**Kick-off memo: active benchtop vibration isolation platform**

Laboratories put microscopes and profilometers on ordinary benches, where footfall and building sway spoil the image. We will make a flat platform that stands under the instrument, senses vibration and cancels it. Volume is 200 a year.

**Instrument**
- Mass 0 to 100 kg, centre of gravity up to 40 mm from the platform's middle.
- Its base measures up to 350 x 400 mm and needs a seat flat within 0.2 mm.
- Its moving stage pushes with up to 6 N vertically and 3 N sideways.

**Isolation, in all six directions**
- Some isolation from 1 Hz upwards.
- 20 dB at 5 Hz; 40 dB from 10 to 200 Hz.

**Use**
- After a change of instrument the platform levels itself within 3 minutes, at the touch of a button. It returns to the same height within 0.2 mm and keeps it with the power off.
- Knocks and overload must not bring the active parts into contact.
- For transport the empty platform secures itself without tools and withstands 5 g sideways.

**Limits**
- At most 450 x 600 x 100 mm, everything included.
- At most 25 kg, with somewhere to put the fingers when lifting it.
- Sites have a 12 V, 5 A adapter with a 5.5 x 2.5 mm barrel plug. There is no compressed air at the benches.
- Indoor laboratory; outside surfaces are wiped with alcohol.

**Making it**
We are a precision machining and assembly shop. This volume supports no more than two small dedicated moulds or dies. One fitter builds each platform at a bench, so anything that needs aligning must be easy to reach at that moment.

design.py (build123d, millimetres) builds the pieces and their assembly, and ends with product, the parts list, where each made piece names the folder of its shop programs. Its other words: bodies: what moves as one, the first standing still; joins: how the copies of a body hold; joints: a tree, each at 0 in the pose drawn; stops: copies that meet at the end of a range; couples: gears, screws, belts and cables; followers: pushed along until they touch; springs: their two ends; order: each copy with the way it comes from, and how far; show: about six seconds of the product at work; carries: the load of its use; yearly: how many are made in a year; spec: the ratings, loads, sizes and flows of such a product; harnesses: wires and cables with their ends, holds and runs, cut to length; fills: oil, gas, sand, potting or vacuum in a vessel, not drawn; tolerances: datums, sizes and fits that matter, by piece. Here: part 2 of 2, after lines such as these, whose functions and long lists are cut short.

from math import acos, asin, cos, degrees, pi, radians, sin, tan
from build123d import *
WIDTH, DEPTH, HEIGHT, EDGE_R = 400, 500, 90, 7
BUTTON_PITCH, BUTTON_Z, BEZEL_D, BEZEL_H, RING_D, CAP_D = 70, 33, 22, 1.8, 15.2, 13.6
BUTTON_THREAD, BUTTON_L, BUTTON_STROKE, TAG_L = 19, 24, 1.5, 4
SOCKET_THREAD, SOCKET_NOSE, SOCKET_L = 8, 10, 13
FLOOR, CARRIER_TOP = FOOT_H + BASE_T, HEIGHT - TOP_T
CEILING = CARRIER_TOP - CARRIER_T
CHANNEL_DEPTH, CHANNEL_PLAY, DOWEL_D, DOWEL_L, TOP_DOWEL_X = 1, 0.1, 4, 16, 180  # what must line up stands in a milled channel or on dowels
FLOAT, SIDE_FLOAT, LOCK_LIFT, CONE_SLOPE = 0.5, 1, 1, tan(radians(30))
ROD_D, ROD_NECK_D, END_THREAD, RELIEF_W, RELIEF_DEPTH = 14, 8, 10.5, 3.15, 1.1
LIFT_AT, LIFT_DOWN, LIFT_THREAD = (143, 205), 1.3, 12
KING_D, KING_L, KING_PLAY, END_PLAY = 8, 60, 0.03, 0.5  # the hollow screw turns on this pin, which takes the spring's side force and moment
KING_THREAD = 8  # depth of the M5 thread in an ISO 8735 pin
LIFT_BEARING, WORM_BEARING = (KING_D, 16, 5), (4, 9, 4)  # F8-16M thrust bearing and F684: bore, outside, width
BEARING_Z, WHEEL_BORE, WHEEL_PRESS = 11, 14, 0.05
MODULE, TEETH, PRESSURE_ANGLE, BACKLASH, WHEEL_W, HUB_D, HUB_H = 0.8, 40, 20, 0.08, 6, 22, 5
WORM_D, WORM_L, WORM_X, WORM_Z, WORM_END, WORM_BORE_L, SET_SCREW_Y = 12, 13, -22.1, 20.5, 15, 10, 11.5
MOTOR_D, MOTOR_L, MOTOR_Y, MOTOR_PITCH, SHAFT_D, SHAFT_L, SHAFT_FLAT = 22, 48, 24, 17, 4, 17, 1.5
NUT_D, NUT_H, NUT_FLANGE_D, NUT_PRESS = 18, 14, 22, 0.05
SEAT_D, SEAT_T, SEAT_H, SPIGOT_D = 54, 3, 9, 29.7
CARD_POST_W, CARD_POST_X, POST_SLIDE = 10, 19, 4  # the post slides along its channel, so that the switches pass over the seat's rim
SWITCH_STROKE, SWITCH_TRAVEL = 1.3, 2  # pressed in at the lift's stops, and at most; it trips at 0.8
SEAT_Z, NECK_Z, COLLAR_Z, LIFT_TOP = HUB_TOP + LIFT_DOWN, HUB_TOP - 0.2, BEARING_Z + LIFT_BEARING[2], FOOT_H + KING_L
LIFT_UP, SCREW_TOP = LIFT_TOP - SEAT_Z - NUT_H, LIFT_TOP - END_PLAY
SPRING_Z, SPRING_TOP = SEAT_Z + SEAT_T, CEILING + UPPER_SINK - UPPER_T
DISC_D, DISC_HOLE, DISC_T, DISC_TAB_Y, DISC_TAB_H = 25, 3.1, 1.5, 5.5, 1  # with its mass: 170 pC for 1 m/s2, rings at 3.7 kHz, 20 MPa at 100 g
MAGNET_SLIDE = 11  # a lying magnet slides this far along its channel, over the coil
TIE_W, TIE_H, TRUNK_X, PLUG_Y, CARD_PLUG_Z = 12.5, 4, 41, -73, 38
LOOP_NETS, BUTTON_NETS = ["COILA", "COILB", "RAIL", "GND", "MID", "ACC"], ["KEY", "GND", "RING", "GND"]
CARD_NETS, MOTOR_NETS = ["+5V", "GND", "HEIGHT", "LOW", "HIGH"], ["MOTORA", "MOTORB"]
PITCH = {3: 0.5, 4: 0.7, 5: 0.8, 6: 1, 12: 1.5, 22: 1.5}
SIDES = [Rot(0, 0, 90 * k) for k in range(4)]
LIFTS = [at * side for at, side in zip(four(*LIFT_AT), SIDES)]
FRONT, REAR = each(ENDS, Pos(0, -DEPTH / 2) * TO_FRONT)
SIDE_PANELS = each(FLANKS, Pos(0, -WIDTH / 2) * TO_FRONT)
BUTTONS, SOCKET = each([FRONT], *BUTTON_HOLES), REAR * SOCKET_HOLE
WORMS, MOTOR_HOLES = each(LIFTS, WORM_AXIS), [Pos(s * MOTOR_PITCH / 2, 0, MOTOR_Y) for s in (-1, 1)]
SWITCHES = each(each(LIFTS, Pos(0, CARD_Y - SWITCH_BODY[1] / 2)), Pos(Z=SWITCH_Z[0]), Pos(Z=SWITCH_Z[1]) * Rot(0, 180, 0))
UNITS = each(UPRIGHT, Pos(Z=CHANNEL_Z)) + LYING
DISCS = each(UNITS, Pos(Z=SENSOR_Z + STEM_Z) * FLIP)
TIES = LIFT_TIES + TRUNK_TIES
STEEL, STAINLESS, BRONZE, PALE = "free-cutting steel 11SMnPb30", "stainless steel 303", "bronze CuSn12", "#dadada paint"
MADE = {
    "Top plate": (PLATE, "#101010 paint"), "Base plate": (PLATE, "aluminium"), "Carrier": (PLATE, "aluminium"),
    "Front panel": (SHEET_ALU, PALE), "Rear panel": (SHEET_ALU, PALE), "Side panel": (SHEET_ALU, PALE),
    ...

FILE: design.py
STANDARD = {
    "Top screw": "ISO4762 M5x12", "Side post screw": "ISO4762 M5x12", "Foot screw": "ISO4762 M6x16", "Rod screw": "ISO10642 M5x16",
    "Stop screw": "ISO7380 M5x10", "End screw": "ISO7380 M5x8", "Seat screw": "ISO7380 M5x12", "Cup screw": "ISO4762 M5x10", "Bracket screw": "ISO10642 M5x12",
    "Housing screw": "ISO4762 M4x20", "Set screw": "ISO4026 M3x4", "Motor screw": "ISO4762 M2.5x8", "Board post screw": "ISO4762 M4x10",
    "Lift board screw": "ISO4762 M3x10", "Sensor screw": "ISO4762 M3x10", "Angle screw": "ISO4762 M4x10", "Disc screw": "ISO4762 M3x8", "Disc washer": "ISO7089 M3",
    "Board screw": "ISO4762 M3x12", "Socket nut": "ISO4035 M8x1", "Guide pin": "ISO2338 5x50", "Housing dowel": "ISO2338 4x16", "Top dowel": "ISO2338 4x16",
    "Magnet": "MAGNET 20x10", "Height magnet": "MAGNET 6x15",  # neodymium N42
}
POWER, BUTTON = (f"anti-vandal push button switch 19 mm, {action}, ring-lit, 24 V 2 A" for action in ("latching", "momentary"))
MOTOR, SWITCH = "DC gearmotor 22 mm 12 V 4 W 250 rpm 100 Nmm", "long-stroke subminiature microswitch 30 V 0.1 A, right-angle pins"
KEYS = [["Power button-1", "Power LED ring-1", "Power button cap-1"], *[[f"Button-{n}", f"LED ring-{n}", f"Button cap-{n}"] for n in (1, 2)]]  # power, isolation, load adjustment
FOUR, EIGHT, UP, DOWN = range(1, 5), range(1, 9), (0, 0, 1), (0, 0, -1)
SCREW_DEGREES = 360 / PITCH[LIFT_THREAD]  # for a millimetre of lift
WORM_DEGREES = TEETH * SCREW_DEGREES


def copies(numbers, *names):
    return [f"{name}-{n}" for name in names for n in numbers]


def point(place, *xyz):
    return [round(v, 3) for v in (place * Pos(*xyz)).position]


def way(place, *xyz):
    return [round(v, 3) for v in (place * Pos(*xyz)).position - place.position]


def nets(names, n):
    """The nets of channel n; the supplies are shared."""
    return [name if name in ("+5V", "MID", "GND") else f"{name}{n}" for name in names]


def thread(male, d, pitch, z0, z1, x=0):
    return {"male": male, "d": d, "pitch": pitch, "from": [x, 0, z0], "to": [x, 0, z1]}


def made(name, **more):
    return {"folder": name.lower().replace(" ", "_"), "material": MADE[name][0], "finish": MADE[name][1], **more}


def unit(name, material, finish, grams, *threads):
    return {"bought": name, "material": material, "finish": finish, "grams": grams, "threads": list(threads)}


def put(names, side=UP, travel=80):
    return {"put": [names] if isinstance(names, str) else names, "from": side, "travel": travel}


def joint(name, kind, place, axis, low, high):
    return {"name": name, "type": kind, "on": "base", "moves": name, "at": point(place, 0, 0, 0), "axis": way(place, *axis), "range": [low, high]}


def lift_steps(n):
    """One corner's screw, seat, worm drive, lift board and spring."""
    lift, pair = LIFTS[n - 1], (2 * n - 1, 2 * n)
    tail, nose, from_inside = way(lift, 0, 1, 0), way(lift, 0, -1, 0), [way(lift, 0, WORM_BEARING[2] + 0.5, 0), [0, 0, 30]]
    return [
        {"group": f"screw {n}", "steps": [{"put": [f"Lift screw-{n}"]}, put(f"Worm wheel-{n}")]},
        put(copies([n], "Lift bearing lower", "Lift bearing upper")), put(f"@screw {n}"),
        {"group": f"worm {n}", "steps": [{"put": [f"Worm-{n}"]}, put(copies([n], "Worm bearing outer", "Worm bearing inner"), nose)]},  # pressed on by its inner ring
        {"group": f"drive {n}", "steps": [
            {"put": [f"Worm housing-{n}"]}, {"put": [f"@worm {n}"], "path": from_inside}, put(copies([n], "Gearmotor", "Motor shaft"), tail),
            {"put": copies(pair, "Motor screw"), "path": [way(lift, 0, -9, 0), [0, 0, 30]]}, put(f"Set screw-{n}")]},
        {"put": [f"@drive {n}"], "path": [way(lift, -0.8, 0, 0), way(lift, -2, 0, 3), [0, 0, 70]]},
        put(copies(pair, "Housing dowel"), DOWN), put(copies(pair, "Housing screw")),
        {"group": f"seat {n}", "steps": [{"put": [f"Lower seat-{n}"]}, put(f"Lift nut-{n}", DOWN)]},
        put(f"@seat {n}"), put(f"End washer-{n}"), put(f"End screw-{n}"),  # the seat is screwed on, by the motor once it meets its pin
        {"group": f"card {n}", "steps": [
            {"put": [f"Lift board-{n}"]}, *[put(copies([s], "Limit switch", "Switch plunger"), nose) for s in pair],
            put(f"Board post-{n}", tail), put(copies(pair, "Lift board screw"), nose)]},
        {"put": [f"@card {n}"], "path": [way(lift, 0, POST_SLIDE, 0), [0, 0, 70]]}, put(f"Board post screw-{n}", DOWN), put(f"Spring-{n}"),
    ]


def magnet_group(n):
    out, back = way(UNITS[n - 1], *UP), way(UNITS[n - 1], *DOWN)
    angle = [put(name, back) for name in copies([n - 4], "Angle bracket", "Bracket screw")] if n > 4 else []
    return {"group": f"magnet {n}", "steps": [{"put": [f"Magnet cup-{n}"]}, put(f"Magnet-{n}", out), put(f"Pole piece-{n}", out), *angle]}


def sensor_steps(n):
    """A sensor with its coil; it is trimmed on a shaker before it goes onto the carrier."""
    out, back = way(UNITS[n - 1], *UP), way(UNITS[n - 1], *DOWN)
    return [
        {"group": f"coil {n}", "steps": [
            {"put": [f"Bobbin-{n}"]}, put(copies((2 * n - 1, 2 * n), "Coil pin"), out), {"put": [f"Voice coil-{n}"], "in_place": "wound"}, put(f"Sensor board-{n}", out)]},
        {"group": f"mass {n}", "steps": [{"put": [f"Sensor mass-{n}"]}, put(f"Piezo disc-{n}", back)]},
        {"group": f"sensor {n}", "steps": [
            {"put": [f"Sensor cup-{n}"]}, *[put(name, back) for name in (f"@mass {n}", f"Disc washer-{n}", f"Disc screw-{n}", f"@coil {n}")],
            put(copies(range(4 * n - 3, 4 * n + 1), "Bobbin screw"), back)]},
    ]


def wall_steps(wall, piece, screws):
    return [put(names, way(wall, *UP)) for names in (piece, copies(screws, "Panel screw"))]


def end(on, by, place, xyz, out, **more):
    return {"on": on, "by": by, "at": point(place, *xyz), "out": way(place, *out), "row": way(place, 1, 0, 0), **more}


def plug(number, kind="J", **more):
    return {"board": "Control board-1", "ref": f"{kind}{number}", **more}


def tie(n, bundle, **more):
    return {"tie": f"Tie mount-{n}", "at": point(TIES[n - 1], 0, 0, TIE_H + bundle / 2 + 0.1), "along": way(TIES[n - 1], 0, 1, 0), **more}


def onto_board(names, n):
    """The nets of channel n as they run on to a small board."""
    return [a if a == b else f"{a}>{b}" for a, b in zip(nets(names, n), names)]


def lift_harness(n):
    card, motor = onto_board(CARD_NETS, n), nets(MOTOR_NETS, n)
    return {
        "name": f"Lift {n}", "after": "Tie mount-1",
        "ends": {"ctl": plug(3 * (n % 4 + 1)), "card": {"board": f"Lift board-{n}", "ref": "J1"},
                 "motor": end(f"Gearmotor-{n}", "solder", WORMS[n - 1], (0, 0, MOTOR_Y + MOTOR_L + 2), UP, pitch=10)},
        "holds": {"a": tie(2 * n - 1, 2.6), "b": tie(2 * n, 3.1)},
        "runs": [["card", 45, "a", 60, "b", 90 if n % 2 else 105, "ctl"], ["motor", 32, "b"]],
        "wires": [[net, f"ctl.{k}", f"card.{k}", f"AWG26 {colour}", 0.01] for k, net, colour in zip(EIGHT, card, ("red", "black", "white", "green", "yellow"))]
        + [[net, f"ctl.{k + 5}", f"motor.{k}", f"AWG26 {colour}", 0.35] for k, net, colour in zip(FOUR, motor, ("orange", "blue"))]}


def disc_harness(n):
    """The disc's two leads are soldered to the preamplifier, and curl up inside the cup as it is shut."""
    return {
        "name": f"Disc {n}", "after": f"Disc screw-{n}",
        "ends": {"disc": end(f"Piezo disc-{n}", "lead", DISCS[n - 1], (0, DISC_TAB_Y, DISC_T + DISC_TAB_H), UP, pitch=1), "amp": {"board": f"Sensor board-{n}", "ref": "J2"}},
        "runs": [["disc", 66, "amp"]],
        "wires": [["PIEZO", "disc.1", "amp.1", "AWG36 PTFE white", 0], ["MID", "disc.2", "amp.2", "AWG36 PTFE black", 0]]}


def loop_harness(n):
    """Coil, supply and amplified signal of one unit: six limp wires that hang slack across the gap, from a latched plug."""
    lying, side = divmod(n - 1, 4)
    wires = zip(EIGHT, onto_board(LOOP_NETS, n), ("orange", "blue", "red", "black", "green", "white"), (0.2, 0.2, 0.01, 0.01, 0, 0))
    return {
        "name": f"Loop {n}", "after": f"@sensor {n}",
        "ends": {"ctl": plug(3 * side + lying + 1, after="@carrier", keyed="label"), "unit": {"board": f"Sensor board-{n}", "ref": "J1"}},
        "runs": [["unit", 65 if lying else 105, "ctl"]],
        "wires": [[net, f"ctl.{k}", f"unit.{k}", f"AWG28 silicone {colour}", amps] for k, net, colour, amps in wires]}


# The panels are wired on the bench, with enough lead to lay them down beside the case
BUTTON_HARNESS = {
    "name": "Buttons", "after": "Button nut-1",
    "ends": {"ctl": plug(13, after="@front"), **{f"key{n}": end(KEYS[n - 1][0], "solder", BUTTONS[n - 1], (0, 0, -BUTTON_L - TAG_L), DOWN, pitch=3.5) for n in (1, 2, 3)}},
    "holds": {"a": tie(9, 4, after="@front"), "b": tie(10, 4, after="@front"), "c": tie(13, 2.3, after="@front")},
    "runs": [["ctl", 65, "a", 58, "b", 100, "key1"], ["b", 105, "key2"], ["b", 62, "c", 115, "key3"]],
    "wires": [[net, f"ctl.{4 * n - 4 + k}", f"key{n}.{k}", f"AWG26 {colour}", 0.01]
              for n in (1, 2, 3) for k, net, colour in zip(FOUR, nets(BUTTON_NETS, n), ("white", "black", "red", "black"))]}
SUPPLY_HARNESS = {
    "name": "Supply", "after": "Socket nut-1",
    "ends": {"ctl": plug(14, after="@rear"), "socket": end("DC socket-1", "solder", SOCKET, (0, 0, -SOCKET_L - TAG_L), DOWN, pitch=4)},
    "holds": {"a": tie(11, 4.8, after="@rear"), "b": tie(12, 4.8, after="@rear")},
    "runs": [["ctl", 70, "a", 58, "b", 105, "socket"]],
    "wires": [["VIN", "ctl.1", "socket.1", "AWG18 red", 4], ["GND", "ctl.2", "socket.2", "AWG18 black", 4]]}

product = {
    "name": "Active benchtop vibration isolation platform",
    "yearly": 200,
    "pieces": {
        **{name: made(name) for name in MADE},
        "Lift screw": made("Lift screw", threads=[thread(True, LIFT_THREAD, PITCH[LIFT_THREAD], SCREW_TOP, NECK_Z + RELIEF_W)]),
        "Lift nut": made("Lift nut", threads=[thread(False, LIFT_THREAD, PITCH[LIFT_THREAD], 0, NUT_H)]),
        **{name: {"bought": size} for name, size in STANDARD.items()},
        "Panel screw": {"bought": "ISO10642 M3x8", "finish": PALE},
        "Bobbin screw": {"bought": "ISO7380 M3x10", "finish": "stainless steel"},  # non-magnetic, as it stands beside the magnet
        "End washer": unit("large washer DIN 9021 M5", "stainless steel 304", "stainless steel", 1.5),
        "Seat washer": unit("heavy washer DIN 7349 M5", "steel", "zinc steel", 2.4),
        **{name: unit("thrust ball bearing F8-16M", "bearing steel 100Cr6", "steel", 2) for name in ("Lift bearing lower", "Lift bearing upper")},
        "King pin": unit("hardened and ground dowel pin ISO 8735 8 x 60, tapped M5", "bearing steel 100Cr6", "steel", 22, thread(False, 5, PITCH[5], KING_L, KING_L - KING_THREAD)),
        "Coil pin": unit("tinned terminal pin 1 x 7", "brass", "tin", 0.05),
        "Worm bearing outer": unit("flanged ball bearing F684ZZ", "bearing steel 100Cr6", "steel", 0.8),
        "Worm bearing inner": unit("flanged ball bearing F684ZZ", "bearing steel 100Cr6", "steel", 0.3),
        "Power button": unit(POWER, "stainless steel 304", "stainless steel", 16, thread(True, BUTTON_THREAD, 1, 0, -12)),
        "Power button cap": unit(POWER, "stainless steel 304", "stainless steel", 3),
        "Power LED ring": unit(POWER, "PC", "grey plastic", 0.1),
        "Button": unit(BUTTON, "stainless steel 304", "stainless steel", 16, thread(True, BUTTON_THREAD, 1, 0, -12)),
        "Button cap": unit(BUTTON, "stainless steel 304", "stainless steel", 3),
        "LED ring": unit(BUTTON, "PC", "grey plastic", 0.1),
        "Button nut": unit("panel nut M19 x 1", "brass", "nickel", 3, thread(False, BUTTON_THREAD, 1, 0, 3)),
        "DC socket": unit("locking DC panel socket 5.5 x 2.5, 12 V 5 A", "brass", "nickel", 7, thread(True, SOCKET_THREAD, 1, 0, -8)),
        "Gearmotor": unit(MOTOR, "steel", "zinc steel", 70, *[thread(False, 2.5, 0.45, MOTOR_Y, MOTOR_Y + 5, h.position.X) for h in MOTOR_HOLES]),
        "Motor shaft": unit(MOTOR, "steel", "steel", 3),
        "Limit switch": unit(SWITCH, "PBT", "black plastic", 0.5),
        "Switch plunger": unit(SWITCH, "PBT", "red plastic", 0.05),
        "Piezo disc": unit("piezo bimorph sensor disc 25 x 3.1 x 1.5, parallel, with two leads", "ceramic PZT", "brass", 5.6),  # electrodes from 7.5 to 14 across: its bare middle and rim insulate them
        "Spacer": unit("round spacer 6 x 3.2 x 4", "aluminium", "aluminium", 0.2),
        "Thermal pad": unit("thermal gap pad 60 x 20, 3 W/mK", "silicone", "blue rubber", 14),  # self-adhesive and 4.5 thick, drawn as squeezed to the spacers' height
        "Tie mount": unit("self-adhesive cable tie mount 12.5 x 12.5", "PA6", "white plastic", 0.4),
    },
    "bodies": {
        "base": ["Base plate-1"],
        "table": ["Carrier-1", "Top plate-1", *copies((1, 2), "Top dowel"), *copies(range(1, 13), "Top screw"),
                  *copies(FOUR, "Stop rod", "Rod screw", "Stop washer", "Stop screw", "Upper seat", "Seat washer", "Seat screw", "Height magnet"),
                  *copies(EIGHT, "Bobbin", "Voice coil", "Sensor board", "Sensor cup", "Piezo disc", "Sensor mass", "Disc washer", "Disc screw"),
                  *copies(range(1, 17), "Coil pin"), *copies(range(1, 33), "Sensor screw", "Bobbin screw")],
        **{f"worm {n}": copies([n], "Worm", "Motor shaft", "Set screw", "Worm bearing inner") for n in FOUR},
        **{f"screw {n}": copies([n], "Lift screw", "Worm wheel", "Lift bearing upper") for n in FOUR},
        **{f"lift {n}": copies([n], "Lower seat", "Lift nut") for n in FOUR},
        **{f"limit {n}": [f"Switch plunger-{n}"] for n in EIGHT},
        **{f"button {n}": KEYS[n - 1][2:] for n in (1, 2, 3)},
    },
    "joins": [
        *[[f"{a}-{n}", f"{b}-{n}", "press"] for n in FOUR for a, b in (
            ("Lift screw", "Worm wheel"), ("Lift bearing lower", "King pin"), ("Lift nut", "Lower seat"), ("Worm", "Worm bearing inner"))],
        *[[name, "Base plate-1", "press"] for name in copies(FOUR, "Guide pin", "King pin") + copies(EIGHT, "Housing dowel")],
        *[[name, "Carrier-1", "press"] for name in copies((1, 2), "Top dowel")],
        *[[f"Worm bearing outer-{n}", f"Worm housing-{n}", "glue"] for n in FOUR],  # retaining compound
        *[[f"{a}-{n}", f"{b}-{n}", "glue"] for n in EIGHT for a, b in (
            ("Magnet", "Magnet cup"), ("Pole piece", "Magnet"), ("Voice coil", "Bobbin"), ("Sensor mass", "Piezo disc"))],
        *[[f"Coil pin-{n}", f"{name}-{(n + 1) // 2}", how] for n in range(1, 17) for name, how in (("Bobbin", "glue"), ("Voice coil", "solder"), ("Sensor board", "solder"))],
        *[[name, "Carrier-1", "glue"] for name in copies(FOUR, "Height magnet")],
        *[[name, "Base plate-1", "glue"] for name in copies(FOUR, "Thermal pad") + copies(range(1, 14), "Tie mount")],
        *[[f"{a}-{n}", f"{b}-{n}", "glue"] for numbers, a, b in (  # threadlocker, where a screw turns or shakes
            (FOUR, "End screw", "King pin"), (FOUR, "Set screw", "Worm"), (FOUR, "Stop screw", "Stop rod"), (FOUR, "Rod screw", "Stop rod"),
            (EIGHT, "Disc screw", "Sensor cup")) for n in numbers],
        *[[f"Limit switch-{n}", f"Lift board-{(n + 1) // 2}", "solder"] for n in EIGHT],
    ],
    "tolerances": {name: {"features": [{"at": [0, 0, z], "d": d, "size": size}]} for name, z, d, size in (  # the two press fits that carry the lift's torque
        ("Worm wheel", WHEEL_W, WHEEL_BORE, "H7"), ("Lift screw", WORM_Z, WHEEL_BORE + WHEEL_PRESS, "h7"),
        ("Lower seat", (SEAT_T + SEAT_H) / 2, NUT_D, "H7"), ("Lift nut", NUT_H / 2, NUT_D + NUT_PRESS, "h7"))},
    "joints": [
        joint("table", "slide", Pos(Z=CEILING), UP, -FLOAT, LOCK_LIFT),  # it has no guide, and also sways and tilts on its springs
        *[joint(f"worm {n}", "hinge", WORMS[n - 1], DOWN, -LIFT_DOWN * WORM_DEGREES, LIFT_UP * WORM_DEGREES) for n in FOUR],
        *[joint(f"screw {n}", "hinge", LIFTS[n - 1] * Pos(Z=FLOOR), DOWN, -LIFT_DOWN * SCREW_DEGREES, LIFT_UP * SCREW_DEGREES) for n in FOUR],
        *[joint(f"lift {n}", "slide", LIFTS[n - 1] * Pos(Z=SEAT_Z), UP, -LIFT_DOWN, LIFT_UP) for n in FOUR],
        *[joint(f"limit {n}", "slide", SWITCHES[n - 1], DOWN, 0, SWITCH_TRAVEL) for n in EIGHT],
        *[joint(f"button {n}", "slide", BUTTONS[n - 1], DOWN, 0, BUTTON_STROKE) for n in (1, 2, 3)],
    ],
    "stops": [
        {"joint": "table", "at": -FLOAT, "between": ["Stop rod-1", "Stop bush-1"]},
        {"joint": "table", "at": LOCK_LIFT, "between": ["Stop washer-1", "Stop bush-1"]},
        *[{"joint": f"lift {n}", "at": end, "between": copies([n], "Lift nut", stop)} for n in FOUR for end, stop in ((-LIFT_DOWN, "Worm wheel"), (LIFT_UP, "End washer"))],
    ],
    "couples": [
        *[{"follows": f"screw {n}", "drive": f"worm {n}", "ratio": 1 / TEETH, "between": copies([n], "Worm wheel", "Worm")} for n in FOUR],
        *[{"follows": f"lift {n}", "drive": f"screw {n}", "ratio": 1 / SCREW_DEGREES, "between": copies([n], "Lift nut", "Lift screw")} for n in FOUR],
    ],
    "followers": [{"joint": f"limit {n}", "between": [f"Switch plunger-{n}", f"Lower seat-{(n + 1) // 2}"], "toward": -1} for n in EIGHT],
    "springs": [{"copy": f"Spring-{n}", "from": [f"lift {n}", point(LIFTS[n - 1], 0, 0, SPRING_Z)], "to": ["table", point(LIFTS[n - 1], 0, 0, SPRING_TOP)]} for n in FOUR],
    "harnesses": [*map(lift_harness, FOUR), *map(disc_harness, EIGHT), *map(loop_harness, EIGHT), BUTTON_HARNESS, SUPPLY_HARNESS],
    "order": [
        {"put": ["Base plate-1"]}, put(copies(FOUR, "Stop bush"), DOWN), put(copies(FOUR, "Guide pin", "King pin")),  # a stop sleeve on the press sets each king pin's top within 0.05, whatever its length
        put(copies(FOUR, "Corner post")), put(copies(FOUR, "Foot"), DOWN), put(copies(FOUR, "Foot screw"), DOWN),
        *[step for n in FOUR for step in lift_steps(n)],
        *[step for n in FOUR for step in (magnet_group(n), put(f"@magnet {n}"), put(f"Cup screw-{n}", DOWN))],
        put(copies(FOUR, "Thermal pad") + copies(EIGHT, "Spacer")), put("Control board-1"), put(copies(EIGHT, "Board screw")), put(copies(range(1, 14), "Tie mount")),
        *[step for n in EIGHT for step in sensor_steps(n)],
        {"group": "carrier", "steps": [
            {"put": ["Carrier-1"]}, put(copies((1, 2), "Top dowel")), put(copies(FOUR, "Upper seat", "Stop rod", "Height magnet"), DOWN),
            put(copies(FOUR, "Seat washer")), put(copies(FOUR, "Seat screw", "Rod screw")),
            *[put(f"@sensor {n}", DOWN) for n in EIGHT], put(copies(range(1, 33), "Sensor screw"))]},
        put("@carrier"),  # four gauge sleeves centre the rods in their bushes; the slack upper seats are tapped over their springs, then clamped
        put(copies(FOUR, "Stop washer"), DOWN), put(copies(FOUR, "Stop screw"), DOWN),
        *[step for n, side in zip(FOUR, SIDES) for step in (
            magnet_group(n + 4), {"put": [f"@magnet {n + 4}"], "path": [way(side, MAGNET_SLIDE, 0, 0), [0, 0, CHANNEL_DEPTH + 0.2], way(side, 0, -130, 0)]})],
        put(copies(EIGHT, "Angle screw"), DOWN),
        *[put(f"Side post-{n}", way(SIDE_PANELS[n - 1], *UP)) for n in (1, 2)], put(copies(FOUR, "Side post screw"), DOWN),
        {"group": "front", "steps": [
            {"put": ["Front panel-1"]}, *[put(key, way(FRONT, *UP)) for key in KEYS],
            put(copies((1, 2, 3), "Button nut"), way(FRONT, *DOWN))]},
        {"group": "rear", "steps": [{"put": ["Rear panel-1"]}, put("DC socket-1", way(REAR, *UP)), put("Socket nut-1", way(REAR, *DOWN))]},
        *wall_steps(FRONT, "@front", range(1, 6)), *wall_steps(REAR, "@rear", range(6, 10)),
        put("Top plate-1"), put(copies(range(1, 13), "Top screw"), DOWN, 100),  # on its dowels, while the sides are still open
        *wall_steps(SIDE_PANELS[0], "Side panel-1", range(10, 16)), *wall_steps(SIDE_PANELS[1], "Side panel-2", range(16, 22)),
    ],
    "show": [
        {"move": {"button 1": BUTTON_STROKE}, "seconds": 0.4}, {"light": True, "seconds": 0.3},
        {"move": {"button 3": BUTTON_STROKE}, "seconds": 0.3}, {"move": {"button 3": 0, "table": -FLOAT}, "seconds": 0.3},
        {"move": {"table": 0, **{f"worm {n}": 12 * WORM_DEGREES for n in FOUR}}, "seconds": 2.5, "steady": True},
        {"move": {"button 2": BUTTON_STROKE}, "seconds": 0.3}, {"move": {"button 2": 0}, "seconds": 0.3},
        *[{"move": {"table": swing * FLOAT}, "seconds": 0.4} for swing in (1, -0.8, 0.3, 0)],
    ],
    "fills": [{"in": name, "of": "lithium EP grease NLGI 2", "litres": litres}  # the worm's mesh; the thread, the king pin and the thrust bearing
              for piece, litres in (("Worm housing", 0.001), ("Lift nut", 0.0002)) for name in copies(FOUR, piece)],
    "carries": [{"on": ["Top plate-1"], "newtons": 1180}],
    "spec": {"size": [WIDTH, DEPTH + SOCKET_NOSE + BEZEL_H, HEIGHT], "grams": 21000, "volts": 12, "watts": 45, "range_c": [15, 40],  # the 12 V mains adapter is left out
             "mates": [["DC socket-1", "barrel plug 5.5 x 2.5", point(SOCKET, 0, 0, SOCKET_NOSE), way(SOCKET, *UP)]],
             "loads": [{"on": "Top plate-1", "newtons": 1180, "way": DOWN}],
             "work": [{"drive": f"worm {n}", "by": "motor", "out": f"lift {n}", "travel": 19, "newtons": 435, "rated": 100} for n in FOUR]},
}
